Our customers are small bakeries and shops that slice bread to order, and many still do it with a hand knife. We need a bench-top bread slicer that turns a whole loaf into equal slices in one go.

1. Slices 12 mm thick, within 1 mm.
2. Loaves 220 to 350 mm long, 115 to 150 mm high, 0.5 to 1 kg, with a firm crust. Staff change between sizes by hand, without tools.
3. 200 loaves an hour with one person, who only lays loaves in and lifts them out. Nothing is pushed by hand.
4. It stands on a bench within 850 x 850 x 850 mm, counting everything that sticks out at any setting. Mass under 80 kg.
5. It runs from an earthed 230 V, 50 Hz single-phase socket and must not restart by itself after a power cut.
6. In use, fingers must not reach moving blades, the drive or live parts.
7. The loading and delivery sides each hold 50 N of bread. The outer end of the loading side also takes 100 N from someone leaning on it.
8. Bakery staff can replace a single dull blade in place with simple hand tools and no more than 60 N of hand force.
9. Crumbs are emptied daily without tools. Surfaces that touch bread are wiped down daily and must not rust. Any lubricant above the bread is food grade.
10. The room is dusty with flour, at 5 to 35 °C. Use is up to four hours a day, six days a week.
11. 1,000 machines a year. This is a mid-priced trade machine: cost counts, but not ahead of a long working life.

Processes and suppliers are open.

---

**Cutting a loaf in 18 seconds**

200 loaves an hour leaves 18 s a loaf, handling included. A 350 mm loaf at 12 mm needs 29 cuts. A single disc would have about 0.6 s for each, and to pass a 150 mm loaf it needs a radius above 150 mm plus its hub. I cut all the slices together with a row of thin reciprocating blades. I take 31 blades, so that a loaf lying 12 mm off centre still gets its last cut.

One frame with every blade would drag the loaf up and down and shake the bench. I use two frames, with 16 and 15 blades at 24 mm pitch, offset by 12 mm and moving in opposition. Their drag and inertia largely cancel.

**Feeding**

A powered feed adds belts to clean, so I look at gravity first. If crust on polished steel has a friction of about 0.4, still to be measured, a 0.5 kg loaf is pushed by 4.9 x (sin 45° - 0.4 cos 45°) = 2.1 N on a 45° slope. At 30° only 0.75 N is left. At 60° the 902 mm bed would reach 101 + 902 x sin 60° = 882 mm, over the height limit. I choose 45°.

The blades lean 31° forward, 14° short of square to the bed. Slice thickness doesn't change, because the blades still lie in the direction of travel. At a full 45° the cross shaft that guides the frames, 403 mm up the blades from the rocker, would sit 77 mm further forward.

The tallest loaf that the machine passes, 166 mm, covers 171 mm of blade. Add the 25.6 mm stroke and 197 mm of edge is used, out of 225 mm of scallops.

**One crank for two frames**

Separate eccentrics would need a rod for each frame, or two to keep it level. A rocker does it with one crank and one rod. Two carrier rods lie 32 mm either side of its axis, so one frame rises as the other falls. A 34 mm crank throw on an 85 mm arm swings it 23.6° each way, and 2 x 32 x sin 23.6° gives the 25.6 mm stroke.

The motor is a 370 W four-pole at 1,370 rpm. Pulleys of 75 and 140 mm give 1,370 x 75 / 140 = 734 strokes a minute. Taken as a plain sine, peak acceleration is 0.0128 x 76.9² = 76 m/s², so a loaded frame of roughly 4.3 kg pulls with 325 N. Driven directly by the motor, that would be 3.5 times as much.

At the rod, the frames ask for 2 x 325 x 32 / 85 = 245 N. The rocker's own inertia, the rod's slant and the bread's drag raise this. I take 500 N for the rod, crank and axle; the true peak, and their fatigue under it, are still to be worked out.

The top of each frame has a hardened pin that slides in a bronze swivel with a dry PTFE-lined bush. The swivel itself rocks on food-grade grease. The oil-soaked bushes are all below the bread.

**Keeping 31 blades taut**

The blades are 0.5 x 12 mm hardened 420 strip, 255 mm long. Tightening each one with a screw would leave its tension to the baker's feel, so each gets its own spring. At 12 mm pitch a 9.6 mm spring leaves 2.4 mm to its neighbour. With 1.8 mm wire and eight coils the rate is 71,000 x 1.8⁴ / (8 x 7.8³ x 8) = 24.5 N/mm, and 5 mm of compression gives 122 N before the frame yields. I estimate 100 to 120 N across the row, with the middle blades lowest, and that is to be measured.

A blade's top end unhooks when its spring is pressed 1.5 mm further, to 6.5 x 24.5 = 159 N. A loose lever does this. It hooks under the front frame's top rail 48 mm from the holder, so the hand gives 159 x 48 / 202 = 38 N. Its other end reaches the rear row with about 30 N.

**Body and bread path**

Two 4 mm stainless sides, tied by five cross bars, carry everything. The polished chute is 1.5 mm sheet with 25 mm flanges. Someone leaning on its end puts 71 N x 277 mm = 19.6 N m on a section modulus of about 580 mm³, which is 34 MPa. The tray's fingers reach between the blades 1 mm below the chute's edge, so the loaf steps down and never catches.

A 150 mm loaf could tip over a 15 mm lip at the shelf's end. The lip is therefore 90 mm high. However the loaf leans, its face meets the lip's top at least 90 mm from its foot, beyond its middle at 75 mm, so its weight stays behind the lip. Corners of 75 mm radius leave the hand room at the front guides' knobs.

The most loaded foot may see 34 kg at running peaks. A 38 mm rubber foot is rated for 36 kg, which is too close, so I take 50 mm feet. The ring that stands on the bench grows from 672 to 1,388 mm², enough for 74 kg at the same pressure, and I ask for a rating of 60 kg. With another 9 kg of covers and pusher all on one foot, it would see 43 kg.

Two angle guides behind, two rod guides in front and a comb over the crust set the loaf size, all by hand knobs. Crumbs fall into a drawer that pulls out to the right. A small roof sheds them off the belt.

**Making 1,000 a year**

Sheet parts are laser cut and bent; press tools wouldn't pay. That asks for bend radii of at least about one thickness and reliefs where bends meet. Blades number 31,000 and holders 62,000, so blades are stamped, hardened and ground, and holders are cold headed.

The frames are sand-cast A356 with 1.5° draft, milled where they fit. From plate, each would start as a block of about 26 kg. The rocker's plates are cut from 20 mm steel and keyed to a turned C45 shaft. The pulleys are turned from iron, the large one from a casting.

Motor, belt, ball bearings, bushes, knobs, feet, starter and fasteners are bought.

**Order of assembly**

The left side gets its housing, axle and large pulley, then the motor on its seat, and the floor. The belt goes on before the rocker and connecting rod, which shut it in. The right side closes the body with its wiring done. The loaded frames drop in from above, followed by the cross shaft with its swivels and the guide pins. Tray, panels, chute, comb, guides, hood and drawer finish it.

**Check against the brief**

1. Slices: met at nominal sizes, with 12 - 0.5 = 11.5 mm between blades, but missed at worst. Each frame floats 0.2 mm either way, so the blades' spacing runs from 11.6 to 12.4 mm, before play in the holders. Less the blade and 0.1 mm of play either way in the upper holders, about 10.9 mm is left near the crust, under the 11 mm limit: shims at the bushes must cut the float. What the 0.5 mm blades take off a slice, and their wander in a hard crust, are to be tested.
2. Loaf sizes: met for 220 to 350 mm long and 115 to 150 mm high. The passage is 394 mm wide, the front guides close to 184 mm, and the comb covers 102 to 166 mm.
3. Output: to be tested. "Nothing pushed by hand" is missed for a last or lone loaf. It has only 2 to 4 N behind it, may stall, and must wait for the next loaf. A weighted pusher has to follow it through the blades, drawn back from under the comb and lifted clear when the chute's cover opens. Cutting tests must set its weight.
4. Size: met without covers and pusher, at 755 deep and 740 high. The width is 560 mm, or 757 mm with the front guides' stems fully out. Mass is about 71 kg by estimate, to be weighed. Open or shut, the covers and pusher still to come have to fit in what is left: 9 kg, 95 mm of depth and 110 mm of height. A 150 mm loaf at the chute's end takes 150 x sin 45° = 106 mm of that height, so the chute may have to be shorter.
5. Supply and restart: met, by a 230 V, 50 Hz motor on an earthed plug and a starter with no-volt release.
6. Fingers: missed. The throat is open, and blades can be reached from chute and tray. Live cores lie behind a bolted cover and the belt behind screwed panels; reach to the rocker through the throat is to be probed. Interlocked covers over both chute and tray are the first thing to add, and must stop the blades before a hand gets there. The run-down is to be timed and may call for a brake; opening them once a loaf also takes from the 18 s and means 200 motor starts an hour, some against bread, to be tested for heat and torque.
7. Loads: met in the chute, at 34 MPa, or 51 MPa with the bread's 50 N there too, and in the front panel's flanges, at about 30 MPa with 50 N at the shelf's lip. 304 yields at about 210 MPa. The rear cover's flange, which props the chute, is stressed most near its two screws and is to be tested.
8. Blade change: the force is met, at 38 and about 30 N against 60 N, with the hood's four screws out. Drawing a blade out past the comb's fingers is to be tested.
9. Cleaning: met for the drawer, the rust-free bread surfaces and the food-grade grease. Wiping between blades 12 mm apart is to be tested. Fingers would be cut there, so a wiper comes in the box, with a pad 8 mm thick for the 11.5 mm between blades and a 300 mm handle. Crumbs do pass the rocker and its bushes on the way to the drawer.
10. Dust and duty: to be tested. The drive isn't sealed: it needs sealed bearings, a dust-proof motor and starter, and a shield over the rocker's bushes. The room's 35 °C is below the usual 40 °C motor rating. At 734 x 60 x 24 x 52 = 55 million strokes a year, the life of frames, springs and bushes has yet to be calculated.
11. Cost: not costed, which has to be done before release.

Some other weak spots stay open. The rows part by about 4 mm at the bed at each end of the stroke, because the rocker moves the frames' feet in arcs. If that tears the crumb in cutting tests, the carrier rods must sit further out and swing less. Whether the lip also holds a tall loaf that arrives fast, and how easily the slices lift out over it, is to be tested with the tallest loaf. The lifting out is to be tested with the lowest loaf too, as only 115 - 90 = 25 mm of it stands above the lip. The 34 kg on a foot is an estimate, to be tested too. Changing the belt means taking out the crank pin.

The model that follows has none of the covers, pusher and wiper yet, and all three hold up its release.

design.py (build123d, millimetres) builds the pieces and their assembly, and ends with product, the parts list, where each made piece names the folder of its shop programs. Its other words: bodies: what moves as one, the first standing still; joins: how the copies of a body hold; joints: a tree, each at 0 in the pose drawn; after: joints that move first; holds_by: the pair that keeps a setting, or hand, or load; stops: copies that meet at the end of a range; loops: pins that close a linkage; couples: gears, screws, belts and cables; springs: their two ends; cables: drawn only; order: each copy with the way it comes from, and how far; show: about six seconds of the product at work; comes_out: pulls right out; beside: lies by the product; in_place: wound, tied or threaded where it sits; carries: the load of its use; yearly: how many are made in a year; spec: the ratings, loads, sizes and flows of such a product. Part 1 of 3:

FILE: design.py
"""Countertop gravity-feed bread slicer: 31 blades in two opposed frames, driven by belt, crank and rocker."""

import math

from build123d import *


COARSE = {4: 0.7, 5: 0.8, 6: 1, 8: 1.25, 10: 1.5, 12: 1.75, 16: 2}  # thread pitches

# Body; points are (y, z)
HALF_W, SIDE_T, SIDE_BEND = 250, 4, 5
INSIDE = HALF_W - SIDE_T
SHEET_T, SHEET_BEND = 1.5, 1.5
RUBBER_D, RUBBER_H, RUBBER_SEAT, RUBBER_X = 50, 25, 7, 224  # the feet
THIN_T = 1  # the sheet of floor and drawer
BASE = RUBBER_H + THIN_T
DEPTH, TOP, CHIN, NOSE = 555, 636, 455, (-17, 477)
KNEE, EAR, NOTCH, CROWN = (DEPTH, 287), (404, 540), (299, 428), (201, TOP)
EAR_R, CROWN_R, BROW_R, NOSE_R = 28, 12, 28, 8
SOLE_W, SOLE_X, FEET_Y = 35, 226, (50, 536)  # flange under each side
FLOOR_LIP, FLOOR_SCREW_Y, RUNNER_LEG = 12, 120, 12
DRAWER_Y, DRAWER_W, DRAWER_H, DRAWER_PULL, DRAWER_PLAY = 237, 196, 18, 16, 1  # it leaves by the right side
SHIELD_AT, SHIELD_L, SHIELD_LEGS, SHIELD_SLOPE = (201, 230), 80, (20, 45), 30
TRIM_WALL, TRIM_LEG = 1.5, 3
HOOD_HALF, SKIRT = INSIDE - 2, 24
LUG_T, LUG_BEND, LUG_LEGS, LUG_W, LUG_HOLE = 4, 4, (30, 25), 24, 19
LUG_X = INSIDE - LUG_HOLE
HOOD_SCREW_Z, HOOD_SCREW_Y, PANEL_SCREW_Z, COVER_SCREW_Z = 500, 170, 86, (70, 260)
GUARD_U, GUARD_V, GUARD_LEG, GUARD_L = -53, 229, 20, 250
POST, POST_Z, POST_OFFSET = 20, (153, 441), 2
BAR_TAP = {6: 10, 8: 11}  # depth of thread in the cross members
COVER_Y, COVER_HALF, COVER_NECK, COVER_END = DEPTH - 1, 245, 234, 635
VENT, VENT_PITCH, VENTS, VENT_Z = (6, 90), 20, 17, 150
STARTER, GLAND, EARTH, P_CLIPS = (130, 110), (490, 160), (185, 170), ((255, 125), (255, 90))  # on the right side
STARTER_CASE, STARTER_FLANGE, STARTER_SCREW = (70, 50, 55), (100, 60, 2.5), 43
BUTTON_D, BUTTON_AT, BUTTON_TRAVEL = 22, 16, 4
CABLE_D, P_CLIP_BAND, P_CLIP_SCREW = 7, 1.2, 11.5
BOX_AT, BOX_W, BOX_H, BOX_FOOT, BOX_SCREW, BOX_PLAY = (210, 123), 110, 60, 16, 64, 1.5  # the terminal cover
PANEL_HOLES = [*[(STARTER[0] + y, STARTER[1]) for y in (-STARTER_SCREW, STARTER_SCREW)], *[(y, z - P_CLIP_SCREW) for y, z in P_CLIPS], *[(BOX_AT[0], BOX_AT[1] + z) for z in (-BOX_SCREW, BOX_SCREW)]]

# Bread path; s runs up the bed, n stands square on it
SLOPE, BED_Z = 45, 101
BED = Pos(0, 0, BED_Z) * Rot(SLOPE, 0, 0)
CHUTE = BED * Pos(0, 0, 1)  # a step down to the tray, so that its fingers never catch the loaf
BED_HALF, THROAT_HALF = 238, 197
SHELF_Z, LIP_Y, LIP_H, LIP_R = 111, -100, 90, 75  # the lip stands higher than the middle of the tallest loaf
SHELF_SCREW, TONGUE_S, TONGUE_W = (205, -14), 76, 40
TRAY_WING_S, SLOT_W, SLOT_L = 264, 4.5, 32
CHUTE_WING_S, CHUTE_END, CHUTE_FLANGE, CHUTE_FLANGE_S = 380, 902, 25, 450
TIE_D, TIE_S, ROD_D, CHUTE_ROD_S = 16, 237, 12, 434
ROD_SCREWS_X, CHUTE_SCREW = (-228, 0, 228), (205, 615)
CHUTE_SHAFT = (566, -13)
GUIDE_S, GUIDE_BOLTS, GUIDE_L, GUIDE_FOOT, GUIDE_H = 633, (-100, 100), 400, 48, 48
GUIDE_X, GUIDE_BOLT_X, GUIDE_SLOT, CHUTE_SLOT_X, NECK_SLOT = 140, 18, (12, 40), (100, 229), 5.8
NECK_OVER = 0.48  # a carriage bolt's square neck, at the upper limit of DIN 603
GUIDE_TRAVEL = (CHUTE_SLOT_X[0] + (5 + NECK_OVER) / 2 - GUIDE_X - GUIDE_BOLT_X, INSIDE - GUIDE_X - GUIDE_FOOT)
RAIL_D, RAIL_BEND, RAIL_X, RAIL_LEGS, RAIL_KNEE = 8, 20, 96, (200, 85), 30
STEM_AT, COPE = (14, 175), 2
STEM_FLAT = 3.1  # from the axis, on the underside; a D-shaped hole in the side keeps the rail at its angle
STEM_GROOVE = (HALF_W - RAIL_X, 6, 0.75)  # place, diameter and width, for a DIN 6799 E-clip
STEM_L, RAIL_TRAVEL = STEM_GROOVE[0] + 2.5, INSIDE - POST - RAIL_X - RAIL_D / 2
KNOB_SCREW, KNOB_STUD = 8, 30
FLUSH_SINK, FLUSH_HOLE, FLUSH_CLEAR = 9, 6.5, 6.8  # an ISO 10642 M4 head bears in the sheet alone, and its cone is free in the piece below
TRAY_FLUSH = [(x, TIE_S) for x in ROD_SCREWS_X] + [(0, TONGUE_S)]
CHUTE_FLUSH = [(x, CHUTE_ROD_S) for x in ROD_SCREWS_X] + [(x * CHUTE_SCREW[0], CHUTE_SCREW[1]) for x in (-1, 1)]

# Cutting unit; u runs square to the row of blades, v along the blades from the rocker's axis
ROCKER, LEAN = (282, 230), 31
CUT = Pos(0, *ROCKER) * Rot(LEAN, 0, 0)
PITCH, BLADES = 12, 31
BLADE_X = [PITCH * (k - BLADES // 2) for k in range(BLADES)]
BLADE_L, BLADE_W, BLADE_T, BLADE_V = 255, 12, 0.5, 65
SCALLOPS, SCALLOP_PITCH, SCALLOP_R, BEVEL = 18, 12.5, 12, 12
SCALLOP_X = BLADE_W / 2 + math.sqrt(SCALLOP_R**2 - SCALLOP_PITCH**2 / 4)
EYE, PIN_D, PIN_L, HOOK_W, HOOK_DROP = 6, 2, 5, 2.2, 1.5  # a blade comes off its pins when the spring is pressed by the drop
HOLDER_D, HEAD_H, HEAD_D, HEAD_SQUARE, SLIT_W, SLIT_L, PIN_END = 5.5, 3, 9.5, 8, 0.6, 15, 5  # a holder passes its lug with the pin in it
HOLDER_HOLES = (HOLDER_D + 0.05, HOLDER_D + 0.2)  # the lower holders are pressed in by their knurls, the upper ones slide
KNURL_D, KNURL_L = HOLDER_D + 0.1, 8  # drawn plain, at its mean diameter
SPRING_D, SPRING_WIRE, SPRING_L, SPRING_FREE, SPRING_COILS = 9.6, 1.8, 23, 28, 8  # about 110 N a blade
LOWER_SEAT, UPPER_SEAT = 45, 341
LOWER_L = BLADE_V + EYE + PIN_END - LOWER_SEAT
UPPER_L = UPPER_SEAT + SPRING_L - (BLADE_V + BLADE_L - EYE - PIN_END)
FRAME_U, FRAME_T, FRAME_HALF, FRAME_V, DRAFT = 48, 30, 224, (36, 354), 1.5
WINDOW_HALF, WINDOW_V, FRAME_WALL, PARTING = 200, (62, 324), 6, 22
POCKET_PITCH, POCKETS_V = 88, (193, 281)  # in the side rails, above the bed
TOOTH_W, TOOTH_L, TOOTH_H, LEDGE = 10, 14, 26, 3  # the lugs that carry the holders, milled from two cast ribs
RIBS_V, GAP_Z = (LOWER_SEAT + (TOOTH_L - LEDGE) / 2, UPPER_SEAT - (TOOTH_L - LEDGE) / 2), FRAME_T + 1
LOWER_LEDGE_Z, UPPER_LEDGE_Z = FRAME_U - HEAD_SQUARE / 2 - 0.1, FRAME_U - HEAD_D / 2 - 1
CARRIER_U, CARRIER_D, CARRIER_BAR, END_X, END_T = 32, 16, 18, 153, 20
SEAT_Z = FRAME_U - CARRIER_U
BUSH_D, BUSH_L, BUSH_FLANGE, BUSH_LIP, END_PLAY = 20, 25, 24, 2, 0.2
FOOT_W, FOOT_L, CAP_T, CAP_SCREW = 22, 50, 14, 17
FOOT_X = END_X - END_PLAY - BUSH_LIP - FOOT_W / 2
FOOT_H, FOOT_CUT = 23, 31  # as cast, and the v up to which the feet are milled
CAP_HOLES = [(x, v) for x in (-FOOT_X, FOOT_X) for v in (-CAP_SCREW, CAP_SCREW)]
TOOLING_HOLES = [(a * (FRAME_HALF + WINDOW_HALF) / 2, POCKETS_V[0] + b * POCKET_PITCH / 2) for a in (-1, 1) for b in (-1, 1)]  # hold a frame on the mill
MAIN_V, MAIN_D = 403, 20
PIVOT_L, PIVOT_W, PIVOT_V, SWIVEL_D = 100, 40, (-15, 20), 20
SWIVEL_R = SWIVEL_D / 2 - 0.04
GUIDE_PIN_D, GUIDE_PIN_L, GUIDE_PIN_IN = 10, 95, 20
LINER_D, LINER_L = 12, 15  # dry-running bush, ISO 3547, in an H7 bore
COMB_ROD, COMB_N, COMB_T, COMB_TRAVEL = (108, 348), 140, 3, (-38, 28)  # for loaves 105 to 165 high
STRAP_W, STRAP_L, STRAP_U, STRAP_PLAY, COMB_BOLT_V, COMB_WING, WING_ANGLE = 50, 120, 76, 0.2, 335, 25, 30
BLOCK_W, BLOCK_U, BLOCK_V, BLOCK_TAP = 80, (-40, 10), (-35, 15), 12  # from the comb's rod
BLOCK_SCREWS = [(x * (BLOCK_W + STRAP_W) / 4, BLOCK_U[0], sum(BLOCK_V) / 2) for x in (-1, 1)]
HEAD_GUARD_U, HEAD_GUARD_V, HEAD_GUARD_LEG, HEAD_LUG_V = COMB_ROD[0] + BLOCK_U[0], (307, 426), 13, 370
JAW_GAP, JAW_REACH, JAW_W, HANDLE_L = UPPER_SEAT + SPRING_L + HEAD_H - WINDOW_V[1] + 1, FRAME_U + 6, 12, 250  # the lever for changing blades
CLAW_REACH, CLAW_W, CLAW_TOE = FRAME_U + 3, 7, 8  # its other end, which passes between the rear frame and the head guard
KINK_X, KINK_L, KINK_H = HANDLE_L + FRAME_U + JAW_W, 48, GUIDE_PIN_D / 2 + SIDE_T / 2 + 1

# Drive
CRANK, THROW, LEVER_L, ROD_L, CRANK_TAP = (188, 131), 34, 85, 112, 19
SHAFT_D, HUB_D, BOSS_R, EYE_R, SPIGOT_D = 25, 24, 22, 15, 12
SPIGOT_HOLE = SPIGOT_D + 0.03  # an oversize reamer, as the spigot is threaded M12
KEY_W, KEY_H, KEY_DEPTH = 8, 7, 4  # DIN 6885
BEARING, SMALL_BEARING = (20, 47, 14), (12, 32, 10)  # 6204 and 6201
BEARING_SEAT, JOURNAL_D = BEARING[1] - 0.02, BEARING[0] + 0.01  # N7 and k5
HOUSING_D, HOUSING_W, HOUSING_FLOOR, HOUSING_BOLTS, PILOT_D, PILOT_L = 80, 17, 1, 33, 52, SIDE_T + 1  # its bore is H7, so the outer ring slides
WAVE_D, WAVE_BORE, WAVE_T, WAVE_H = 46.6, 39.2, 0.6, 2.2  # behind the right bearing; 3.9 high when free
PULLEY_LIP, LIP_D = 3, 41
STUD_D, STUD_L, COLLAR_D, COLLAR_T, SHOULDER_D = 16, 23, 40, 4, 26
PULLEY_X, PULLEY_RIM, PULLEY_W, PULLEY_HUB = -240, 22, 37, 90
LARGE_D, SMALL_D, BELT_W, BELT_H, BELT_TOP, GROOVE_DEPTH = 140, 75, 13, 8, 3.3, 12  # V-belt section A
GROOVE_ANGLE = {LARGE_D: 38, SMALL_D: 34}  # ISO 4183
SMALL_HUB, SMALL_HUB_L, SMALL_RIM = 40, 12, 18
SPACER_L, SHIM = 10, 0.5  # with the shim, a crank pin clamps its bearing and spacer
CONROD_T, CONROD_EYE, CONROD_WAIST, CONROD_LIP, CONROD_FLOOR = 16, 22, 22, 28, 2
SEAT_T, SEAT_BEND, SEAT_HALF, SEAT_Y, SEAT_W, SEAT_H, SEAT_SCREW = 3, 3, 240, 435, 184, 20, 55
TAKE_UP = (-13, 24)  # the motor slides forward to take the belt, and back to tension it
MOTOR_H, MOTOR_FEET, MOTOR_FOOT_X, MOTOR_FOOT_T, MOTOR_SHAFT, MOTOR_KEY = 71, 112, (45, 135), 9, 14, 5  # IEC frame 71
JACK_L, JACK_EYE, JACK_T, MOTOR_SLOT = 60, 14, 7, 6.8  # a DIN 444 eye bolt draws the motor back
MOTOR_Z = BASE + SIDE_T + SEAT_T
MOTOR = (431, MOTOR_Z + MOTOR_H)
BELT_X = PULLEY_X + PULLEY_RIM / 2
MOTOR_X = BELT_X + SMALL_HUB_L + SMALL_RIM / 2
MOTOR_BOLTS = [(MOTOR_X + x, MOTOR[0] - SEAT_Y + y) for x in MOTOR_FOOT_X for y in (-MOTOR_FEET / 2, MOTOR_FEET / 2)]
JACK_X, JACK_Z = MOTOR_BOLTS[1][0], MOTOR_Z + MOTOR_FOOT_T + JACK_T / 2
SOLE_HOLES_Y = (SEAT_Y - SEAT_SCREW, SEAT_Y + SEAT_SCREW, FLOOR_SCREW_Y)
KEYWAY_TO = HUB_D / 2 + 3.3
MOTOR_KEYWAY_TO = MOTOR_SHAFT / 2 + 2.3
CONROD_SEAT = SMALL_BEARING[1] - 0.025  # N7
CONROD_CLIP_Z, CONROD_GROOVE = CONROD_FLOOR + SMALL_BEARING[2], (33.7, 1.3)  # DIN 472
CLIP_Z, CLIP_GROOVE = PULLEY_LIP + 2 * BEARING[2], (49.5, 1.85)  # DIN 472
AXLE_SHOULDER = INSIDE + PULLEY_X + PULLEY_LIP
AXLE_GROOVE = AXLE_SHOULDER + 2 * BEARING[2]
AXLE_END = AXLE_GROOVE + 3.5
SHAFT_ENDS = {-1: INSIDE - HOUSING_FLOOR, 1: INSIDE - HOUSING_FLOOR - WAVE_H}
CARRIER_END = END_X + END_T + 17
CARRIER_THREAD = END_X + END_T - 4
# Half of each shaft, as (radius, distance from the middle)
ROCKER_SHAFT = {hand: [(JOURNAL_D / 2 - 1, end), (JOURNAL_D / 2, end - 1), (JOURNAL_D / 2, end - BEARING[2]), (HUB_D / 2 - 0.01, end - BEARING[2]), (HUB_D / 2 - 0.01, END_X - 0.1), (SHAFT_D / 2, END_X - 0.1)]
                for hand, end in SHAFT_ENDS.items()}
CARRIER_ROD = [(SPIGOT_D / 2 - 1.2, CARRIER_END), (SPIGOT_D / 2, CARRIER_END - 1.2), (SPIGOT_D / 2, END_X), (CARRIER_D / 2 - 0.025, END_X), (CARRIER_D / 2 - 0.025, END_X - BUSH_L - 2), (CARRIER_BAR / 2, END_X - BUSH_L - 3)]

LOW = (Align.CENTER, Align.CENTER, Align.MIN)
HIGH = (Align.CENTER, Align.CENTER, Align.MAX)


def polar(start, length, angle):
    return start[0] + length * math.cos(math.radians(angle)), start[1] + length * math.sin(math.radians(angle))


def heading(start, end):
    return math.degrees(math.atan2(end[1] - start[1], end[0] - start[0]))


def corner(a, b, c):
    """The angle between sides a and b of a triangle."""
    return math.degrees(math.acos((a * a + b * b - c * c) / (2 * a * b)))


def yz(frame, a, b):
    point = (frame * Pos(0, a, b)).position
    return point.Y, point.Z


def on_bed(u, n):
    """The s at which a line along the blades meets the height n over the bed."""
    s0, n0 = yz(BED.inverse() * CUT, u, 0)
    return s0 + (n - n0) * math.tan(math.radians(SLOPE - LEAN))


BLADE_S = on_bed(0, 0)
FINGER_S = BLADE_S + PITCH
STRAP_S = on_bed(STRAP_U, COMB_N)
SKIRT_END = polar(CROWN, SKIRT, heading(CROWN, NOTCH))
BROW = (NOSE[0], TOP)
# Sides' holes for the cross members: place and screw
CROSS = [(yz(CUT, 0, MAIN_V), 8), (yz(BED, TIE_S, -SHEET_T - TIE_D / 2), 8), (yz(CHUTE, CHUTE_ROD_S, -SHEET_T - ROD_D / 2), 6), (yz(CHUTE, *CHUTE_SHAFT), 6), (yz(CUT, *COMB_ROD), 6)]
# The linkage at mid-stroke, where both rows of blades are in line
SWING = math.degrees(math.asin(THROW / LEVER_L))
LEVER_ANGLE = heading(ROCKER, CRANK) + math.degrees(math.acos(LEVER_L * math.cos(math.radians(SWING)) / math.dist(ROCKER, CRANK)))
LEVER_PIN = polar(ROCKER, LEVER_L, LEVER_ANGLE)
CRANK_ANGLE = heading(CRANK, LEVER_PIN) - corner(THROW, math.dist(CRANK, LEVER_PIN), ROD_L)
CRANK_PIN = polar(CRANK, THROW, CRANK_ANGLE)
LEVER_TIP = polar((0, 0), LEVER_L, LEVER_ANGLE - LEAN)


def bent(thickness, radius, *points):
    """Section of a bent sheet whose metal lies left of the points; radius is inside, one or one a bend."""
    radii = radius if isinstance(radius, tuple) else [radius] * (len(points) - 2)
    ways = [heading(a, b) for a, b in zip(points, points[1:])]
    turns = [(b - a + 180) % 360 - 180 for a, b in zip(ways, ways[1:])]
    others = [polar(p, thickness / math.cos(math.radians(turn / 2)), way + turn / 2 + 90) for p, way, turn in zip(points, [ways[0], *ways], [0, *turns, 0])]
    with BuildSketch() as section:
        Polygon(*points, *reversed(others), align=None)
        for p, q, r, turn in zip(points[1:], others[1:], radii, turns):
            for point, outer in sorted([(p, turn > 0), (q, turn < 0)], key=lambda c: c[1]):
                fillet(at_point([point], section), r + thickness * outer)
    return section.sketch


def tapped(d, depth):
    """A blind tapped hole at the current places, drilled three pitches deeper."""
    Cylinder(d / 2, depth, align=HIGH, mode=Mode.SUBTRACT)
    Cylinder((d - COARSE[d]) / 2, depth + 3 * COARSE[d], align=HIGH, mode=Mode.SUBTRACT)


def at_point(points, sketch):
    return [v for v in sketch.vertices() if any(math.dist((v.X, v.Y), p) < 0.01 for p in points)]


# ---------------------------------------------------------------- body


def make_side(hand):
    """hand 1: the left side, whose inside faces +x; -1: the right side."""
    sole = BASE + SIDE_T + SIDE_BEND
    with BuildPart() as side:
        with BuildSketch(Plane.YZ) as plate:
            Polygon((0, sole), (DEPTH, sole), KNEE, EAR, NOTCH, CROWN, BROW, NOSE, (0, CHIN), align=None)
            for point, radius in ((EAR, EAR_R), (NOTCH, 2), (CROWN, CROWN_R), (BROW, BROW_R), (NOSE, NOSE_R)):
                fillet(at_point([point], plate), radius)
            for point, screw in CROSS:
                with Locations(point):
                    Circle(screw / 2 + 0.25, mode=Mode.SUBTRACT)
            with Locations(ROCKER), PolarLocations(HOUSING_BOLTS, 3, 90):
                Circle(3.25, mode=Mode.SUBTRACT)
            openings = [(CRANK, STUD_D + 0.3)] if hand > 0 else [(GLAND, 16.2), (EARTH, 5.3), *[(point, 4.5) for point in PANEL_HOLES]]
            for point, d in openings + [(ROCKER, PILOT_D + 0.2), (STEM_AT, RAIL_D + 0.6)]:
                with Locations(point):
                    Circle(d / 2, mode=Mode.SUBTRACT)
            with Locations(polar(STEM_AT, STEM_FLAT + 0.2, SLOPE - 90)):
                Rectangle(3, RAIL_D, rotation=SLOPE - 90, align=(Align.MIN, Align.CENTER))
            if hand < 0:
                with Locations(STARTER):
                    RectangleRounded(STARTER_CASE[0] + 1, STARTER_CASE[1] + 1, 1, mode=Mode.SUBTRACT)
        extrude(amount=SIDE_T)
        with BuildSketch(Plane.XZ):
            add(bent(SIDE_T, SIDE_BEND, (0, sole + 10), (0, BASE), (SOLE_W, BASE)))
        extrude(amount=-DEPTH)
        with Locations([(HALF_W - SOLE_X, y, BASE) for y in SOLE_HOLES_Y]):
            Hole(2.75, SIDE_T)
        with Locations([(HALF_W - RUBBER_X, y, BASE) for y in FEET_Y]):
            Hole(3.3, SIDE_T)
        if hand < 0:
            with BuildSketch(Plane.YZ):
                with Locations((DRAWER_Y, BASE)):
                    RectangleRounded(DRAWER_W + 2 * DRAWER_PLAY, 2 * (DRAWER_H + DRAWER_PLAY), 1)
            extrude(amount=SOLE_W, mode=Mode.SUBTRACT)
    return side.part if hand > 0 else mirror(side.part, Plane.YZ)


def make_left_side():
    return make_side(1)


def make_right_side():
    return make_side(-1)


def make_lug():
    with BuildPart() as lug:
        with BuildSketch(Plane.XZ):
            add(bent(LUG_T, LUG_BEND, (LUG_LEGS[0], 0), (0, 0), (0, -LUG_LEGS[1])))
        extrude(amount=LUG_W / 2, both=True)
        with Locations((LUG_HOLE, 0)):
            Hole(2)  # tapped M4
    return lug.part


def make_guard():
    """Angle that closes the gap beside the blade frames."""
    with BuildPart() as guard:
        with BuildSketch(Plane.XZ):
            add(bent(SHEET_T, SHEET_BEND, (GUARD_LEG, 0), (0, 0), (0, -GUARD_LEG)))
        extrude(amount=GUARD_L / 2, both=True)
    return guard.part

def make_belt_shield():
    """A roof on the left side, which sheds crumbs past the belt into the drawer."""
    with BuildPart() as shield:
        with BuildSketch(Plane.XZ):
            add(bent(SHEET_T, SHEET_BEND, (0, SHIELD_LEGS[0]), (0, 0), polar((0, 0), SHIELD_LEGS[1], -SHIELD_SLOPE)))
        extrude(amount=SHIELD_L / 2, both=True)
    return shield.part


def make_head_guard():
    """Shuts off the frames' heads from the chute, and locates the comb's block; y is u, and z is v."""
    with BuildPart() as guard:
        with BuildSketch(Plane.YZ):
            add(bent(SHEET_T, SHEET_BEND, (HEAD_GUARD_U - HEAD_GUARD_LEG, HEAD_GUARD_V[0]), *[(HEAD_GUARD_U, v) for v in HEAD_GUARD_V]))
        extrude(amount=INSIDE - LUG_T - 1, both=True)
        with BuildSketch(Plane.XZ.offset(-HEAD_GUARD_U)):
            with Locations([(x, HEAD_LUG_V) for x in (-LUG_X, LUG_X)] + [(x, COMB_ROD[1] + v) for x, _, v in BLOCK_SCREWS]):
                Circle(2.25)
        extrude(amount=SHEET_T, mode=Mode.SUBTRACT)
    return guard.part

def make_floor():
    """Closes the drive from below; its lip reaches up to the rear cover."""
    back = DEPTH + 2 * THIN_T
    with BuildPart() as floor:
        with BuildSketch(Plane.YZ):
            add(bent(THIN_T, THIN_T, (0, 0), (back, 0), (back, FLOOR_LIP)))
        extrude(amount=INSIDE - SIDE_BEND, both=True)
        with Locations([(x, y, THIN_T) for x in (-SOLE_X, SOLE_X) for y in SOLE_HOLES_Y]):
            Hole(3, THIN_T)
        with Locations([(x, y, THIN_T) for x in (-RUBBER_X, RUBBER_X) for y in FEET_Y]):
            Hole(3.5, THIN_T)
    return floor.part


def make_runner():
    """Angle that guides the drawer and stiffens the floor."""
    with BuildPart() as runner:
        with BuildSketch(Plane.YZ):
            add(bent(THIN_T, THIN_T, (0, RUNNER_LEG), (0, 0), (RUNNER_LEG, 0)))
        extrude(amount=HALF_W - SOLE_W - 2, both=True)
    return runner.part


def make_crumb_drawer():
    """A folded pan with a lip to pull it by; its corners are relieved."""
    start, end, half, relief = SOLE_W - HALF_W, HALF_W + 2, DRAWER_W / 2, 3 * THIN_T
    with BuildPart() as drawer:
        with BuildSketch(Plane.YZ.offset(start + relief)):
            add(bent(THIN_T, THIN_T, (-half, DRAWER_H), (-half, 0), (half, 0), (half, DRAWER_H)))
        extrude(amount=end - start - 2 * relief)
        with BuildSketch(Plane.XZ):
            add(bent(THIN_T, THIN_T, (start, DRAWER_H), (start, 0), (end, 0), (end, DRAWER_H - THIN_T), (end + DRAWER_PULL, DRAWER_H - THIN_T)))
        extrude(amount=half - relief, both=True)
        fillet(drawer.edges().filter_by(Axis.Z).group_by(Axis.X)[-1], 6)
    return drawer.part


def make_terminal_cover():
    """A folded box that shuts in all unsheathed cores, notched for the starter, the cord and the motor's lead; the right side lies on z = 0."""
    half, relief = BOX_W / 2, 3 * THIN_T
    with BuildPart() as cover:
        with BuildSketch(Plane.YZ):
            add(bent(THIN_T, THIN_T, (-half - BOX_FOOT, -THIN_T), (-half, -THIN_T), (-half, -BOX_H), (half, -BOX_H), (half, -THIN_T), (half + BOX_FOOT, -THIN_T)))
        extrude(amount=half - relief, both=True)
        fillet(cover.edges().filter_by(Axis.Z).group_by(SortBy.LENGTH)[0], 4)
        with BuildSketch(Plane.XZ):
            add(bent(THIN_T, THIN_T, (-half, 0), (-half, -BOX_H), (half, -BOX_H), (half, 0)))
        extrude(amount=half - relief, both=True)
        with BuildSketch(Plane.YZ.offset(-half)):
            with Locations((STARTER[1] - BOX_AT[1], SIDE_T)):
                RectangleRounded(STARTER_CASE[1] + 2 * BOX_PLAY, 2 * (STARTER_CASE[2] + BOX_PLAY), 2)
        extrude(amount=THIN_T, mode=Mode.SUBTRACT)
        with BuildSketch(Plane.YZ.offset(half)):
            with Locations([(z - BOX_AT[1], 0) for _, z in P_CLIPS]):
                SlotCenterToCenter(CABLE_D + 2 * P_CLIP_BAND, CABLE_D + 2 * BOX_PLAY, rotation=90)
        extrude(amount=-THIN_T, mode=Mode.SUBTRACT)
        with GridLocations(0, 2 * BOX_SCREW, 1, 2):
            Hole(2.25, THIN_T)
    return cover.part


def make_post():
    """The origin lies where the guide's stem passes through."""
    with BuildPart() as post:
        with Locations((0, -POST_OFFSET, POST_Z[0] - STEM_AT[1])):
            Box(POST, POST, POST_Z[1] - POST_Z[0], align=LOW)
        with Locations(Plane.YZ):
            Hole(RAIL_D / 2 + 0.1)
        with Locations(Plane.XZ):
            Cylinder(KNOB_SCREW / 2, POST, align=LOW, mode=Mode.SUBTRACT)  # tapped M8
    return post.part


def make_hood():
    with BuildPart() as hood:
        with BuildSketch(Plane.YZ):
            add(bent(SHEET_T, (CROWN_R - SHEET_T, BROW_R - SHEET_T, SHEET_BEND), SKIRT_END, CROWN, BROW, NOSE, (0, CHIN)))
        extrude(amount=HOOD_HALF, both=True)
        for face in (Pos(0, HOOD_SCREW_Y, TOP), Pos(0, NOSE[0], HOOD_SCREW_Z) * Rot(90, 0, 0)):
            with Locations(face), GridLocations(2 * LUG_X, 0, 2, 1):
                Hole(2.5, SHEET_T)
    return hood.part


def make_trim():
    """U-shaped edge trim, pushed over a side's edge along the hood."""
    with BuildPart() as trim:
        with BuildLine(Plane.YZ) as edge:
            FilletPolyline(polar(CROWN, 2 * SKIRT, heading(CROWN, NOTCH)), CROWN, BROW, NOSE, (0, CHIN), radius=(CROWN_R, BROW_R, NOSE_R))
        path = edge.wire()
        with BuildSketch(Plane(path @ 0, x_dir=(1, 0, 0), z_dir=path % 0)):
            with Locations((0, (TRIM_WALL - TRIM_LEG) / 2)):
                RectangleRounded(SIDE_T + 2 * TRIM_WALL, TRIM_WALL + TRIM_LEG, 1)
            Rectangle(SIDE_T - 0.1, 2 * TRIM_LEG, align=(Align.CENTER, Align.MAX), mode=Mode.SUBTRACT)
        sweep(path=path)
    return trim.part


def make_front_panel():
    """Two flanges carry the shelf, and a tongue between them the middle of the tray."""
    top = SHELF_Z - SHEET_T
    edge = top - SHEET_T - SHEET_BEND
    root = BED_Z - SHEET_T * (1 + math.sqrt(2))
    with BuildPart() as panel:
        with BuildSketch(Plane.XZ):
            with Locations((0, RUBBER_H)):
                Rectangle(2 * HALF_W, edge - RUBBER_H, align=(Align.CENTER, Align.MIN))
            with Locations((0, root - 6)):
                Rectangle(TONGUE_W + 6, 30, align=(Align.CENTER, Align.MIN), mode=Mode.SUBTRACT)
            with Locations((0, PANEL_SCREW_Z)), GridLocations(2 * LUG_X, 0, 2, 1):
                Circle(2.5, mode=Mode.SUBTRACT)
        extrude(amount=SHEET_T)
        with BuildSketch(Plane.YZ.offset(TONGUE_W / 2 + 3), Plane.YZ.offset(2 - BED_HALF)):
            add(bent(SHEET_T, SHEET_BEND, (0, edge - 2), (0, top), (2 * SHELF_SCREW[1], top)))
        extrude(amount=BED_HALF - TONGUE_W / 2 - 5)
        with BuildSketch(Plane.YZ):
            add(bent(SHEET_T, SHEET_BEND, yz(BED, TONGUE_S + 14, -SHEET_T), (-SHEET_T, root), (-SHEET_T, root - 8)))
        extrude(amount=TONGUE_W / 2, both=True)
        with Locations((0, SHELF_SCREW[1], top)), GridLocations(2 * SHELF_SCREW[0], 0, 2, 1):
            Hole(2.5, SHEET_T)
        with Locations(BED * Pos(0, TONGUE_S, -SHEET_T)):
            Hole(FLUSH_CLEAR / 2, SHEET_T)
    return panel.part


def make_rear_cover():
    """Closes the back; its top flange carries the chute."""
    knee = (COVER_Y, KNEE[1])
    way = heading(KNEE, EAR)
    ridge = polar(knee, (-SHEET_T - yz(CHUTE.inverse(), *knee)[1]) / math.sin(math.radians(way - SLOPE)), way)
    with BuildPart() as cover:
        with BuildSketch(Plane.YZ):
            add(bent(SHEET_T, SHEET_BEND, (COVER_Y, BASE + FLOOR_LIP), knee, polar(ridge, SHEET_T / math.sin(math.radians(way - SLOPE)), way + 180), yz(CHUTE, COVER_END, -2 * SHEET_T)))
        extrude(amount=COVER_HALF, both=True)
        with Locations(Pos(0, *polar(ridge, -CHUTE_FLANGE - 4, way)) * Rot(way - 90, 0, 0)), GridLocations(2 * COVER_NECK + 20, 0, 2, 1):
            Box(20, 200, 100, align=LOW, mode=Mode.SUBTRACT)  # clears the chute's flanges
        with Locations(CHUTE * Pos(0, CHUTE_SCREW[1], -SHEET_T)), GridLocations(2 * CHUTE_SCREW[0], 0, 2, 1):
            Hole(FLUSH_CLEAR / 2, SHEET_T)
        with BuildSketch(Plane.XZ.offset(-COVER_Y)):
            with Locations([(x, z) for x in (-LUG_X, LUG_X) for z in COVER_SCREW_Z]):
                Circle(2.5)
            with Locations((0, VENT_Z)), GridLocations(VENT_PITCH, 0, VENTS, 1):
                SlotOverall(VENT[1], VENT[0], rotation=90)
            with Locations((JACK_X, JACK_Z)):
                Circle(4)  # lets the jack bolt out as the belt stretches
        extrude(amount=SHEET_T, mode=Mode.SUBTRACT)
    return cover.part


def cross_bar(d, screw, holes=()):
    """A bar between the sides, along z, tapped at both ends; holes: M4 across it, along x."""
    with BuildPart() as bar:
        Cylinder(d / 2, 2 * INSIDE)
        chamfer(bar.edges().filter_by(GeomType.CIRCLE), 0.5)
        with Locations(Pos(0, 0, INSIDE), Pos(0, 0, -INSIDE) * Rot(180, 0, 0)):
            tapped(screw, BAR_TAP[screw])
        for z in holes:
            with Locations(Pos(d / 2, 0, z) * Rot(0, 90, 0)):
                CounterSinkHole(2, FLUSH_CLEAR / 2, counter_sink_angle=90)
    return bar.part


def make_main_shaft():
    return cross_bar(MAIN_D, 8)


def make_tray_rod():
    return cross_bar(TIE_D, 8, ROD_SCREWS_X)


def make_chute_rod():
    return cross_bar(ROD_D, 6, ROD_SCREWS_X)


def make_cross_rod():
    return cross_bar(ROD_D, 6)


# ---------------------------------------------------------------- bread path


def flush_hole():
    CounterSinkHole(FLUSH_HOLE / 2, FLUSH_SINK / 2, SHEET_T, counter_sink_angle=90)


def make_tray():
    with BuildPart() as tray:
        with BuildSketch(Plane.YZ):
            add(bent(SHEET_T, SHEET_BEND, yz(BED, FINGER_S, 0), (SHELF_Z - BED_Z, SHELF_Z), (LIP_Y + SHEET_T, SHELF_Z), (LIP_Y + SHEET_T, SHELF_Z + LIP_H)))
        extrude(amount=BED_HALF, both=True)
        fillet(tray.edges().filter_by(Axis.Y).filter_by_position(Axis.Z, SHELF_Z + LIP_H - 1, SHELF_Z + LIP_H + 1), LIP_R)
        with BuildSketch(Plane(BED)):
            with Locations([(x, FINGER_S) for x in BLADE_X]):
                SlotOverall(2 * SLOT_L, SLOT_W, rotation=90)
            with Locations((0, TRAY_WING_S + 50)), GridLocations(2 * THROAT_HALF + 100, 0, 2, 1):
                RectangleRounded(100, 100, 3)
        extrude(amount=-SHEET_T, mode=Mode.SUBTRACT)
        with Locations([BED * Pos(x, s) for x, s in TRAY_FLUSH]):
            flush_hole()
        with Locations((0, SHELF_SCREW[1], SHELF_Z)), GridLocations(2 * SHELF_SCREW[0], 0, 2, 1):
            Hole(2.5, SHEET_T)
    return tray.part


def make_chute():
    """Drawn on the bed: y is s, and z is n."""
    start = FINGER_S + 2
    with BuildPart() as chute:
        with BuildSketch(Plane.XZ.offset(-CHUTE_FLANGE_S)):
            add(bent(SHEET_T, SHEET_BEND, (BED_HALF, -CHUTE_FLANGE), (BED_HALF, 0), (-BED_HALF, 0), (-BED_HALF, -CHUTE_FLANGE)))
        extrude(amount=CHUTE_FLANGE_S - CHUTE_END)
        with BuildSketch():
            for half, s in ((THROAT_HALF, start), (BED_HALF - SHEET_T - SHEET_BEND, CHUTE_WING_S)):
                with Locations((0, s)):
                    Rectangle(2 * half, CHUTE_FLANGE_S - s, align=(Align.CENTER, Align.MIN))
        extrude(amount=-SHEET_T)
        with BuildSketch():
            with Locations([(CHUTE_SLOT_X[0], GUIDE_S + s) for s in GUIDE_BOLTS]):
                Rectangle(CHUTE_SLOT_X[1] - CHUTE_SLOT_X[0], NECK_SLOT, align=(Align.MIN, Align.CENTER))
            mirror(about=Plane.YZ)
        extrude(amount=-SHEET_T, mode=Mode.SUBTRACT)
        with Locations(Pos(0, *CHUTE_SHAFT) * Rot(0, 90, 0)):
            Hole(ROD_D / 2 + 0.25)  # for a cross rod
        with Locations(CHUTE_FLUSH):
            flush_hole()
    return chute.part


def make_rear_guide():
    """The origin lies on the bed, under the face that guides the loaf; the foot points to +x."""
    with BuildPart() as guide:
        with BuildSketch(Plane.XZ):
            add(bent(SHEET_T, SHEET_BEND, (0, GUIDE_H), (0, 0), (GUIDE_FOOT, 0)))
        extrude(amount=GUIDE_L / 2, both=True)
        fillet(guide.edges().filter_by(Axis.X).group_by(Axis.Z)[-1], 20)
        fillet(guide.edges().filter_by(Axis.Z).group_by(Axis.X)[-1], 6)
        with BuildSketch():
            with Locations([(GUIDE_SLOT[0], s) for s in GUIDE_BOLTS]):
                Rectangle(GUIDE_SLOT[1] - GUIDE_SLOT[0], NECK_SLOT, align=(Align.MIN, Align.CENTER))
        extrude(amount=SHEET_T, mode=Mode.SUBTRACT)
    return guide.part


def make_guide_rail():
    """The origin lies at the knee."""
    with BuildPart() as rail:
        with BuildLine(Plane.YZ) as path:
            FilletPolyline((-RAIL_LEGS[1], 0), (0, 0), polar((0, 0), RAIL_LEGS[0], SLOPE), radius=RAIL_BEND)
        with BuildSketch(Plane.XZ.offset(RAIL_LEGS[1])):
            Circle(RAIL_D / 2)
        sweep(path=path.wire())
        chamfer([edge for face in rail.faces().filter_by(GeomType.PLANE) for edge in face.edges()], 0.8)
    return rail.part


def make_guide_stem():
    """The origin lies on the rail's axis, which runs along y."""
    with BuildPart() as stem:
        with BuildSketch(Plane.YZ.offset(RAIL_D / 2 - COPE)):
            Circle(RAIL_D / 2)
        extrude(amount=STEM_L - RAIL_D / 2 + COPE)
        with Locations(Plane.XZ):
            Hole(RAIL_D / 2)  # coped to the rail
        chamfer(stem.faces().sort_by(Axis.X)[-1].edges(), 0.5)
        with Locations(Plane.YZ.offset(STEM_GROOVE[0])):
            add(sleeve(RAIL_D + 1, *STEM_GROOVE[1:]), mode=Mode.SUBTRACT)
        split(bisect_by=Plane.XY.offset(-STEM_FLAT))
    return stem.part


def make_comb():
    """Pressure plate with its slotted strap; the origin lies under the strap's bend, y along the bed."""
    lean = 90 - SLOPE + LEAN
    tip = on_bed(-15, COMB_N) - STRAP_S
    bolt = math.dist(yz(CUT, STRAP_U, COMB_BOLT_V), yz(BED, STRAP_S, COMB_N))
    with BuildPart() as comb:
        with BuildSketch(Plane.YZ):
            add(bent(COMB_T, COMB_T, (tip, 0), (0, 0), polar((0, 0), COMB_WING, WING_ANGLE)))
        extrude(amount=THROAT_HALF, both=True)
        with Locations((0, -8)):
            Box(BLOCK_W + 6, 50, 50, align=(Align.CENTER, Align.MIN, Align.CENTER), mode=Mode.SUBTRACT)
        with BuildSketch(Plane.YZ):
            add(bent(COMB_T, COMB_T, (-10, 0), (0, 0), polar((0, 0), STRAP_L, lean)))
        extrude(amount=STRAP_W / 2, both=True)
        with BuildSketch():
            with Locations([(x, tip) for x in BLADE_X]):
                SlotOverall(2 * SLOT_L, SLOT_W, rotation=90)
        extrude(amount=COMB_T, mode=Mode.SUBTRACT)
        with BuildSketch(Plane(Rot(lean, 0, 0))):
            with Locations((0, bolt - sum(COMB_TRAVEL) / 2)):
                Rectangle(7, COMB_TRAVEL[1] - COMB_TRAVEL[0] + 6.5)
        extrude(amount=COMB_T, mode=Mode.SUBTRACT)
    return comb.part


def make_comb_block():
    """The origin lies on the cross rod, which runs along x; y is u, and z is v."""
    with BuildPart() as block:
        with Locations((0, sum(BLOCK_U) / 2, sum(BLOCK_V) / 2)):
            Box(BLOCK_W, BLOCK_U[1] - BLOCK_U[0], BLOCK_V[1] - BLOCK_V[0])
        with Locations((0, STRAP_U - COMB_ROD[0])):
            Box(STRAP_W + STRAP_PLAY, 10, 100, align=(Align.CENTER, Align.MAX, Align.CENTER), mode=Mode.SUBTRACT)
        with Locations(Plane.YZ):
            Hole(ROD_D / 2 + 0.1)
        with Locations(Pos(0, 0, COMB_BOLT_V - COMB_ROD[1]) * Rot(90, 0, 0)):
            Hole(4.75)
        Cylinder(3, BLOCK_V[1], align=LOW, mode=Mode.SUBTRACT)  # tapped M6
        with Locations([Pos(point) * Rot(90, 0, 0) for point in BLOCK_SCREWS]):
            tapped(4, BLOCK_TAP)
    return block.part


# ---------------------------------------------------------------- cutting unit


def frame_casting(count):
    """A blade frame as cast, lying on its back; y is v."""
    with BuildPart() as casting:
        with BuildSketch(Plane.XY.offset(PARTING)) as ring:
            with Locations((0, sum(FRAME_V) / 2)):
                RectangleRounded(2 * FRAME_HALF, FRAME_V[1] - FRAME_V[0], 12)
            with Locations((0, sum(WINDOW_V) / 2)):
                RectangleRounded(2 * WINDOW_HALF, WINDOW_V[1] - WINDOW_V[0], 6, mode=Mode.SUBTRACT)
        extrude(amount=FRAME_T - PARTING, taper=DRAFT)
        extrude(ring.sketch, amount=-PARTING, taper=DRAFT)
        with BuildSketch(Plane.XY.offset(PARTING)) as feet:
            with Locations((-FOOT_X, -FOOT_L / 2), (FOOT_X, -FOOT_L / 2)):
                Rectangle(FOOT_W + 5, FOOT_L / 2 + FRAME_V[0] + 3, align=(Align.CENTER, Align.MIN))
        extrude(amount=FOOT_H - PARTING, taper=DRAFT)
        extrude(feet.sketch, amount=-PARTING, taper=DRAFT)
        with BuildSketch(Plane.XY.offset(FRAME_T)):
            with Locations([(0, v) for v in RIBS_V]):
                RectangleRounded(2 * PITCH * (count - 1) + TOOTH_W + 8, TOOTH_L + LEDGE, 3)
        extrude(amount=TOOTH_H, taper=DRAFT)
        top = casting.faces().filter_by(Plane.XY).filter_by_position(Axis.Z, FRAME_T - 1, FRAME_T + 1)[0]
        fillet([edge for root in top.inner_wires().sort_by(SortBy.LENGTH)[:-1] for edge in root.edges()], 2)
        fillet(casting.edges().filter_by(Axis.X).filter_by_position(Axis.Z, FOOT_H - 0.1, FOOT_H + 0.1).group_by(Axis.Y)[-1], 3)
        with BuildSketch():  # pockets in the side rails; the end rails are solid, as the blades twist them
            with Locations([(0, v) for v in POCKETS_V]), GridLocations(FRAME_HALF + WINDOW_HALF, 0, 2, 1):
                RectangleRounded(FRAME_HALF - WINDOW_HALF - 2 * FRAME_WALL, POCKET_PITCH - 2 * FRAME_WALL, 4)
        extrude(amount=PARTING, taper=DRAFT, mode=Mode.SUBTRACT)
        floors = [f for f in casting.faces().filter_by(Plane.XY) if f.normal_at().Z < 0 and f.center().Z > 1]
        fillet([edge for floor in floors for edge in floor.edges()], 2.5)
    return casting.part

def make_frame(count):
    with BuildPart() as frame:
        add(frame_casting(count))
        with Locations((0, FOOT_CUT, SEAT_Z)):
            Box(2 * FRAME_HALF, 70, 10, align=(Align.CENTER, Align.MAX, Align.MIN), mode=Mode.SUBTRACT)
        with BuildSketch():
            with Locations((-FOOT_X, FOOT_CUT - 40), (FOOT_X, FOOT_CUT - 40)), GridLocations(FOOT_W + 12, 0, 2, 1):
                SlotOverall(80, 12, rotation=90)
        extrude(amount=FRAME_T, mode=Mode.SUBTRACT)
        with Locations(Pos(0, 0, SEAT_Z) * Rot(0, 90, 0)):
            Hole(BUSH_D / 2, FRAME_HALF)
        with Locations(TOOLING_HOLES + CAP_HOLES):
            Hole(3.3, FRAME_T)
        for seat, z, way in ((LOWER_SEAT, LOWER_LEDGE_Z, Align.MAX), (UPPER_SEAT, UPPER_LEDGE_Z, Align.MIN)):
            with Locations((0, seat, z)):
                Box(2 * FRAME_HALF, 10, 20, align=(Align.CENTER, way, Align.MIN), mode=Mode.SUBTRACT)
        with Locations([(0, v, GAP_Z) for v in RIBS_V]), GridLocations(2 * PITCH, 0, count + 1, 1):
            Box(2 * PITCH - TOOTH_W, 2 * TOOTH_L, TOOTH_H, align=LOW, mode=Mode.SUBTRACT)  # the other frame's lugs run here
        for seat, d in zip((LOWER_SEAT, UPPER_SEAT), HOLDER_HOLES):
            with BuildSketch(Plane.XZ.offset(-seat)):
                with Locations((0, FRAME_U)), GridLocations(2 * PITCH, 0, count, 1):
                    Circle(d / 2)
            extrude(amount=TOOTH_L + 1, both=True, mode=Mode.SUBTRACT)
        with Locations(Pos(0, FRAME_V[1], SEAT_Z) * Rot(-90, 0, 0)):
            Cylinder(GUIDE_PIN_D / 2, GUIDE_PIN_IN, align=HIGH, mode=Mode.SUBTRACT)
        with Locations((0, FRAME_V[1] - GUIDE_PIN_IN / 2)):
            Cylinder(3, SEAT_Z, align=LOW, mode=Mode.SUBTRACT)  # tapped M6
    return frame.part


def make_front_frame():
    return make_frame(len(BLADE_X[::2]))


def make_rear_frame():
    return make_frame(len(BLADE_X[1::2]))

def make_cap():
    """Screwed down on a frame's foot, it holds the bush by its oversize; the origin lies on the bush's axis."""
    with BuildPart() as cap:
        Box(FOOT_W, FOOT_L, CAP_T, align=HIGH)
        with Locations(Plane.YZ):
            Hole(BUSH_D / 2)
        with GridLocations(0, 2 * CAP_SCREW, 1, 2):
            Hole(3)  # tapped M6
    return cap.part


def blade_blank():
    """The strip with a hook at each end, whose wide mouth opens to the back."""
    eye = BLADE_L / 2 - EYE - (HOOK_W - PIN_D) / 2
    with BuildSketch() as blank:
        RectangleRounded(BLADE_W, BLADE_L, 2)
        for way in (-1, 1):
            SlotCenterPoint((0, way * (eye - HOOK_DROP / 2)), (0, way * eye), HOOK_W, mode=Mode.SUBTRACT)
            with Locations(((HOOK_W - BLADE_W) / 2, way * (eye - 1.5 * HOOK_DROP))):
                RectangleRounded(BLADE_W, HOOK_W + HOOK_DROP, HOOK_W / 2, mode=Mode.SUBTRACT)
    return blank.sketch


def make_blade():
    """The edge faces +x; each scallop is bevelled from both faces."""
    run = BLADE_T / 2 / math.tan(math.radians(BEVEL))
    with BuildPart() as wheel:
        with BuildSketch(Plane.XZ):
            Polygon((0, -BLADE_T), (SCALLOP_R + 2 * run, -BLADE_T), (SCALLOP_R, 0), (SCALLOP_R + 2 * run, BLADE_T), (0, BLADE_T), align=None)
        revolve()
    with BuildPart() as blade:
        extrude(blade_blank(), amount=BLADE_T / 2, both=True)
        with Locations((SCALLOP_X, 0)), GridLocations(0, SCALLOP_PITCH, 1, SCALLOPS):
            add(wheel.part, mode=Mode.SUBTRACT)
    return blade.part


def make_holder(length, square):
    """A headed pin, slit for the blade; the head bears on z = 0."""
    with BuildPart() as holder:
        Cylinder(HOLDER_D / 2, length, align=LOW)
        if square:
            Cylinder(KNURL_D / 2, KNURL_L, align=LOW)
        with BuildSketch():
            Rectangle(HEAD_SQUARE, HEAD_SQUARE) if square else Circle(HEAD_D / 2)
        extrude(amount=-HEAD_H)
        with Locations((0, 0, length)):
            Box(SLIT_W, HOLDER_D + 1, SLIT_L, align=HIGH, mode=Mode.SUBTRACT)
        with Locations(Pos(0, 0, length - PIN_END) * Rot(0, 90, 0)):
            Hole(PIN_D / 2)
    return holder.part


def make_lower_holder():
    return make_holder(LOWER_L, True)


def make_upper_holder():
    return make_holder(UPPER_L, False)


def sleeve(outside, bore, length):
    with BuildPart() as ring:
        Cylinder(outside / 2, length, align=LOW)
        Hole(bore / 2)
    return ring.part


def make_spring():
    return sleeve(SPRING_D, SPRING_D - 2 * SPRING_WIRE, SPRING_L)


def make_blade_lever():
    """Works both rows from the front, with the hood off and the frames at mid-stroke.

    Front row: the short jaw hooks under the front top rail, and the long one presses a holder, at the origin, as the handle is lifted.
    Rear row: the claw goes in flat under the main shaft, is turned down and drawn under the rear top rail; the kink, at KINK_X,
    presses a holder as the handle is pushed down, and keeps the bar beside the guide pins."""
    back, hook = JAW_REACH + 20, FRAME_U - 10
    claw = KINK_X + CLAW_REACH
    toe, end = claw - CLAW_TOE, claw + CLAW_W
    with BuildPart() as lever:
        with BuildSketch() as outline:
            Polygon((-4, 0), (JAW_REACH, 0), (JAW_REACH, -JAW_GAP), (hook, -JAW_GAP), (hook, -JAW_GAP - JAW_W), (back, -JAW_GAP - JAW_W), (back, -JAW_W), (HANDLE_L, -JAW_W), (HANDLE_L, 0),
                    (claw, 0), (claw, -JAW_GAP), (toe, -JAW_GAP), (toe, -JAW_GAP - CLAW_W), (end, -JAW_GAP - CLAW_W), (end, JAW_W), (-4, JAW_W), align=None)
            fillet(outline.vertices().filter_by_position(Axis.X, toe - 1, end + 1), 2)
            fillet(outline.vertices().filter_by_position(Axis.X, -5, HANDLE_L + 1), 4)
        extrude(amount=KINK_H + SIDE_T + 1)
        with BuildSketch(Plane.XZ):
            add(bent(SIDE_T, SIDE_BEND, (-4, 0), (KINK_X - KINK_L / 2, 0), (KINK_X, KINK_H), (KINK_X + KINK_L / 2, 0), (end, 0)))
        extrude(amount=JAW_GAP + JAW_W, both=True, mode=Mode.INTERSECT)
    return lever.part


def make_pivot_block():
    """Sits on the main shaft, which runs along z; x is u, and y is v."""
    with BuildPart() as block:
        with BuildSketch():
            with Locations((0, sum(PIVOT_V) / 2)):
                Rectangle(PIVOT_L, PIVOT_V[1] - PIVOT_V[0])
            Circle(MAIN_D / 2 + 0.125, mode=Mode.SUBTRACT)
            with GridLocations(2 * CARRIER_U, 0, 2, 1):
                Circle(SWIVEL_D / 2, mode=Mode.SUBTRACT)
        extrude(amount=PIVOT_W / 2, both=True)
        with Locations(Rot(-90, 0, 0)):
            Cylinder(3, PIVOT_V[1], align=LOW, mode=Mode.SUBTRACT)  # tapped M6
            with GridLocations(2 * CARRIER_U, 0, 2, 1):
                Hole(GUIDE_PIN_D / 2 + 1.5)
    return block.part


def make_swivel():
    """Rocks half a degree in the pivot block, on food-grade grease; a frame's guide pin slides dry through its liner."""
    with BuildPart() as swivel:
        Cylinder(SWIVEL_R, PIVOT_W)
        chamfer(swivel.edges().filter_by(GeomType.CIRCLE), 0.5)
        with Locations(Plane.XZ):
            Hole(LINER_D / 2)
    return swivel.part


# ---------------------------------------------------------------- drive


def rocker_plate(lever):
    """x is u, and y is v."""
    with BuildPart() as end:
        with BuildSketch():
            for tip in [(-CARRIER_U, 0), (CARRIER_U, 0)] + [LEVER_TIP] * lever:
                length, way = math.hypot(*tip), heading((0, 0), tip)
                flare = math.degrees(math.acos((BOSS_R - EYE_R) / length))
                Polygon(polar((0, 0), BOSS_R, way - flare), polar(tip, EYE_R, way - flare), polar(tip, EYE_R, way + flare), polar((0, 0), BOSS_R, way + flare), align=None)
                with Locations(tip):
                    Circle(EYE_R)
            Circle(BOSS_R)
            Circle(HUB_D / 2, mode=Mode.SUBTRACT)
            Rectangle(KEYWAY_TO, KEY_W, align=(Align.MIN, Align.CENTER), mode=Mode.SUBTRACT)
            with GridLocations(2 * CARRIER_U, 0, 2, 1):
                Circle(SPIGOT_HOLE / 2, mode=Mode.SUBTRACT)
            if lever:
                with Locations(LEVER_TIP):
                    Circle(5, mode=Mode.SUBTRACT)  # tapped M10
        extrude(amount=END_T)
        with Locations(Pos(0, 0, END_T / 2) * Rot(-90, 0, 0)):
            Cylinder(4, BOSS_R + 1, align=LOW, mode=Mode.SUBTRACT)  # tapped M8
    return end.part


def make_rocker_lever():
    return rocker_plate(True)


def make_rocker_end():
    return rocker_plate(False)


def turned(profile):
    """A piece turned about z, from its (radius, z) outline."""
    with BuildPart() as piece:
        with BuildSketch(Plane.XZ):
            Polygon(*profile, align=None)
        revolve()
    return piece.part


def both_ends(left, right):
    return [(0, right[0][1]), *right, *[(r, -z) for r, z in reversed(left)], (0, -left[0][1])]


def make_rocker_shaft():
    with BuildPart() as shaft:
        add(turned(both_ends(*ROCKER_SHAFT.values())))
        with BuildSketch(Plane.YZ.offset(HUB_D / 2 - KEY_DEPTH)):
            with GridLocations(0, 2 * END_X + END_T, 1, 2):
                SlotOverall(END_T, KEY_W, rotation=90)
        extrude(amount=KEY_H, mode=Mode.SUBTRACT)
    return shaft.part


def make_carrier_rod():
    return turned(both_ends(CARRIER_ROD, CARRIER_ROD))


def make_housing():
    """Lies against a side at z = 0; its closed pilot passes through the side."""
    bore, pilot = BEARING[1] / 2, PILOT_D / 2
    with BuildPart() as housing:
        add(turned([(0, -PILOT_L), (pilot - 0.5, -PILOT_L), (pilot, 0.5 - PILOT_L), (pilot, 0), (HOUSING_D / 2, 0), (HOUSING_D / 2, HOUSING_W),
                    (bore + 0.5, HOUSING_W), (bore, HOUSING_W - 0.5), (bore, HOUSING_FLOOR), (LIP_D / 2, HOUSING_FLOOR), (LIP_D / 2, 0), (0, 0)]))
        with PolarLocations(HOUSING_BOLTS, 3, 90):
            Hole(3)  # tapped M6
    return housing.part


def make_stub_axle():
    """Its collar lies against the left side at z = 0; the groove takes a DIN 471 circlip."""
    r, stud = BEARING[0] / 2, STUD_D / 2
    return turned([(0, -STUD_L), (stud - 1.4, -STUD_L), (stud, 1.4 - STUD_L), (stud, 0), (COLLAR_D / 2, 0), (COLLAR_D / 2, COLLAR_T), (SHOULDER_D / 2, COLLAR_T), (SHOULDER_D / 2, AXLE_SHOULDER), (r, AXLE_SHOULDER),
                   (r, AXLE_GROOVE), (r - 0.5, AXLE_GROOVE), (r - 0.5, AXLE_GROOVE + 1.3), (r, AXLE_GROOVE + 1.3), (r, AXLE_END - 0.5), (r - 0.5, AXLE_END), (0, AXLE_END)])


def vee(pitch_d, z):
    """The outline of a pulley's groove."""
    rim, floor = pitch_d / 2 + BELT_TOP, BELT_W / 2 - GROOVE_DEPTH * math.tan(math.radians(GROOVE_ANGLE[pitch_d] / 2))
    return [(rim, z - BELT_W / 2), (rim - GROOVE_DEPTH, z - floor), (rim - GROOVE_DEPTH, z + floor), (rim, z + BELT_W / 2)]
